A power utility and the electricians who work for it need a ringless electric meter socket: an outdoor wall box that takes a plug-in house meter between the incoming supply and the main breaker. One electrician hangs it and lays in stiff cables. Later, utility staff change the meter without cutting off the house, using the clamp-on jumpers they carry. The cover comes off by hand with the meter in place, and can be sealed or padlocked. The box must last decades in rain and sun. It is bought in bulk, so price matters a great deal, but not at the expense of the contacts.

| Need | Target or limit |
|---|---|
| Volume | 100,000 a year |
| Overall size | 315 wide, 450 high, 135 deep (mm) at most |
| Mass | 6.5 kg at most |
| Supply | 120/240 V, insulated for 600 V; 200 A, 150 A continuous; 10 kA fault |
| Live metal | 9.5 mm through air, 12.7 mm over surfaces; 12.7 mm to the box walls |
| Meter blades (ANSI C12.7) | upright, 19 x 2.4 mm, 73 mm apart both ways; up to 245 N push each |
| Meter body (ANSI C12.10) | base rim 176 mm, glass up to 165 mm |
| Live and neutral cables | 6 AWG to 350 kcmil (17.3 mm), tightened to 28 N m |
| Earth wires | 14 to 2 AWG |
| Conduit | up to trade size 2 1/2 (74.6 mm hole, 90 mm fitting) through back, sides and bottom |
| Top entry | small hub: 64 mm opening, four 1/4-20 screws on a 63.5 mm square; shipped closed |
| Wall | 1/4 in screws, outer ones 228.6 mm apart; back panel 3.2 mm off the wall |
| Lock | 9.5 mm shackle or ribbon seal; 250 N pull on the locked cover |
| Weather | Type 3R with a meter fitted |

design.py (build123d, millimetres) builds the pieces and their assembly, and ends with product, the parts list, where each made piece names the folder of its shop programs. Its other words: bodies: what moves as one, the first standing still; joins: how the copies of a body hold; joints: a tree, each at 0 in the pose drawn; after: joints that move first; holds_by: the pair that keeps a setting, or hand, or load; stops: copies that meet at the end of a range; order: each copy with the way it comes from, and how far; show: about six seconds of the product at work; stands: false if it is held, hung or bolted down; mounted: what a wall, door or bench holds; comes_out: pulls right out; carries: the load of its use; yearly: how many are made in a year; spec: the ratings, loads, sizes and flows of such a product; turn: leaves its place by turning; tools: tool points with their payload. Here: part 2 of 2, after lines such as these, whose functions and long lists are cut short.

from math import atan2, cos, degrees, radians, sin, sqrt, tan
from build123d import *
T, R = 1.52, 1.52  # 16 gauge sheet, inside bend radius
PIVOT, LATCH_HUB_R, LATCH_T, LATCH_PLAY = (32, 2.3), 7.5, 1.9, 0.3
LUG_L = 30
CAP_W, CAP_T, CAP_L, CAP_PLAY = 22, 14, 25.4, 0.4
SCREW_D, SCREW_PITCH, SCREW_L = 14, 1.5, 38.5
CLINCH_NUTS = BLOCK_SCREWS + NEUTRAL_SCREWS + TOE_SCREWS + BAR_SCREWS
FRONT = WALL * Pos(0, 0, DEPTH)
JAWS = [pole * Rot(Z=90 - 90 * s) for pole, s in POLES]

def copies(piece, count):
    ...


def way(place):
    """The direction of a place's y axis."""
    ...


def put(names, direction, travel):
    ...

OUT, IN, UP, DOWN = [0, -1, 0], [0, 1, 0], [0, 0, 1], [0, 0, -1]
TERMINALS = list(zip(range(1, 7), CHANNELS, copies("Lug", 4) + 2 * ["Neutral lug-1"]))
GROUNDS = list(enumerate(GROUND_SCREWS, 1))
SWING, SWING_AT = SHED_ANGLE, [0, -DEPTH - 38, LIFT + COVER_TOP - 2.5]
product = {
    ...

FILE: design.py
    "bodies": {
        "box": ["Shell-1"], "cover": ["Cover-1", "Label-1", "Rivet-1"], "latch": ["Latch-1"],
        **{f"cap {n}": [f"Lug cap-{n}"] for n, *_ in TERMINALS}, **{f"screw {n}": [f"Lug screw-{n}"] for n, *_ in TERMINALS},
        **{f"ground {n}": [f"Ground screw-{n}"] for n, _ in GROUNDS},
    },
    "joins": [
        ["Bottom-1", "Shell-1", "weld"],  # two spot welds at each end and four along the back, and a fillet at each end of the lip
        ["Rain cap-1", "Shell-1", "weld"],  # two spot welds at each end and five along the back
        ["Hasp-1", "Bottom-1", "weld"],  # in the flare of the lip's bend, and along its two ends
        ["Rivet-1", "Cover-1", "stake"], ["Label-1", "Cover-1", "glue"], ["Plate gasket-1", "Closing plate-1", "glue"],
        *[[nut, "Shell-1", "press"] for nut in copies("Clinch nut", len(CLINCH_NUTS))],
    ],
    "joints": [
        # As the cover's foot swings out, its tabs run down the ramps and its top drops clear of the cap; then it draws off over the meter.
        {"name": "cover", "type": "turn-slide", "on": "box", "moves": "cover", "at": SWING_AT, "axis": OUT, "about": [-1, 0, 0],
         "range": {"turn": [0, SWING], "slide": [0, 200]}, "after": {"latch": 90, "cover.turn": SWING}, "comes_out": True, "holds_by": ["Latch-1", "Hasp-1"]},
        # The latch has no spring: its weight lays it on the hasp, and the utility's seal or padlock locks it.
        {"name": "latch", "type": "hinge", "on": "cover", "moves": "latch", "at": list((FRONT * Pos(*PIVOT, T)).position), "axis": IN,
         "range": [0, 323], "holds_by": "hand"},
        *[{"name": f"cap {n}", "type": "slide", "on": "box", "moves": f"cap {n}", "at": list(at.position), "axis": way(at), "range": [0, (LUG_L + CAP_L) / 2],
           "after": {f"screw {n}": 720}, "comes_out": True, "holds_by": [f"Lug screw-{n}", lug]} for n, at, lug in TERMINALS],
        *[{"name": f"screw {n}", "type": "screw", "on": f"cap {n}", "moves": f"screw {n}", "at": list(at.position), "axis": OUT,
           "pitch": SCREW_PITCH, "range": [0, 19 * 360], "comes_out": True} for n, at, _ in TERMINALS],
        *[{"name": f"ground {n}", "type": "screw", "on": "box", "moves": f"ground {n}", "at": list(at.position), "axis": OUT,
           "pitch": 1, "range": [0, 14 * 360], "comes_out": True} for n, at in GROUNDS],
    ],
    "stops": [
        {"joint": "latch", "at": 0, "between": ["Latch-1", "Hasp-1"]},
        {"joint": "cover.turn", "at": 0, "between": ["Cover-1", "Shell-1"]},
        {"joint": "cover.slide", "at": 0, "between": ["Cover-1", "Shell-1"]},
        *[{"joint": f"screw {n}", "at": 0, "between": [f"Lug screw-{n}", lug]} for n, _, lug in TERMINALS],
        *[{"joint": f"ground {n}", "at": 0, "between": [f"Ground screw-{n}", "Ground bar-1"]} for n, _ in GROUNDS],
    ],
    "order": [
        {"put": ["Shell-1"]}, put(copies("Clinch nut", len(CLINCH_NUTS)), IN, 15),
        put(["Bottom-1"], DOWN, 30), put(["Hasp-1"], DOWN, 30), put(["Rain cap-1"], UP, 30),
        put(["Ground strap-1"], OUT, 110), put(["Neutral lug-1", "Ground bar-1"], OUT, 110),
        put(copies("Meter support", 2), OUT, 110), put(copies("Support washer", 2), OUT, 110), put(copies("Lock washer", 10)[4:], OUT, 110),
        put(copies("Foot screw", 4) + copies("Bond screw", 2) + copies("Ground screw", 3), OUT, 110),
        *[{"group": f"jaw {n}", "steps": [{"put": [f"Jaw-{n}"]}, put([f"Jaw spring-{n}"], way(at), 25), put([f"Jaw nut-{n}"], way(at * Rot(Z=180)), 25)]}
          for n, at in enumerate(JAWS, 1)],
        *[step for b in (1, 2) for step in (
            {"group": f"pole {b}", "steps": [{"put": [f"Block-{b}"]}] + [step for n in (2 * b - 1, 2 * b) for step in (
                put([f"Spacer-{n}"], IN, 60), put([f"Lug-{n}"], OUT, 40), put([f"@jaw {n}"], OUT, 30),
                put([f"Spring washer-{n}"], IN, 60), put([f"Jaw bolt-{n}"], IN, 80))]},
            put([f"@pole {b}"], OUT, 110))],
        put(copies("Lock washer", 4), OUT, 110), put(copies("Block screw", 4), OUT, 110),
        *[{"put": [f"Lug cap-{n}"], "path": [[LUG_L * c for c in way(at)], [0, -90, 0]]} for n, at, _ in TERMINALS],
        put(copies("Lug screw", 6), OUT, 100),
        {"group": "plate", "steps": [{"put": ["Closing plate-1"]}, put(["Plate gasket-1"], DOWN, 20)]}, put(["@plate"], UP, 20), put(["Plate bolt-1"], UP, 30),
        {"put": ["Clamp bar-1"], "path": [[0, 0, -30], [0, -100, 0]]}, {"put": ["Plate nut-1"], "path": [[0, 0, -30], [0, -100, 0]]},
        {"group": "front", "steps": [{"put": ["Cover-1"]}, put(["Latch-1"], OUT, 20), put(["Rivet-1"], OUT, 20), put(["Label-1"], OUT, 20)]},
        {"put": ["@front"], "turn": {"at": SWING_AT, "axis": [-1, 0, 0], "angle": SWING}, "from": OUT, "travel": 40},
    ],
    "show": [
        {"move": {"latch": 170}, "seconds": 1}, {"move": {"cover.turn": SWING}, "seconds": 0.5}, {"move": {"cover.slide": 200}, "seconds": 1},
        {"move": {f"screw {n}": 2160 for n, *_ in TERMINALS}, "seconds": 1}, {"move": {f"screw {n}": 0 for n, *_ in TERMINALS}, "seconds": 1},
        {"move": {"cover.slide": 0}, "seconds": 0.5}, {"move": {"cover.turn": 0}, "seconds": 0.5}, {"move": {"latch": 0}, "seconds": 1},
    ],
    "stands": False,
    "mounted": ["Shell-1"],
    "carries": [{"on": copies("Jaw", 4), "newtons": 20}],  # the meter
    "spec": {
        "volts": 600, "amps": 200, "hz": 60, "ka": 10, "watts_lost": 12, "size": [286.4, 128, 407], "grams": 5950,
        "mates": [*[[jaw, "ANSI C12.7 jaw for a blade 19 x 2.4"] for jaw in copies("Jaw", 4)], ["Cover-1", "ANSI C12.10 ringless collar"],
                  ["Rain cap-1", "holes 63.5"], ["Rain cap-1", "1/4-20"], ["Shell-1", "holes 228.6"],
                  ["Shell-1", "conduit knockouts"], ["Bottom-1", "conduit knockouts"], ["Latch-1", "padlock eye"]],
        "swap": {"pull": OUT, "grip": "Cover-1", "release": "latch", "live": True, "tools": False},  # the cover, then the meter
        "loads": [*[{"on": jaw, "newtons": 245, "way": IN} for jaw in copies("Jaw", 4)],  # the blades' first insertion
                  {"joint": "screw 1", "newton_metres": 28}],  # alike on all six
    },
}
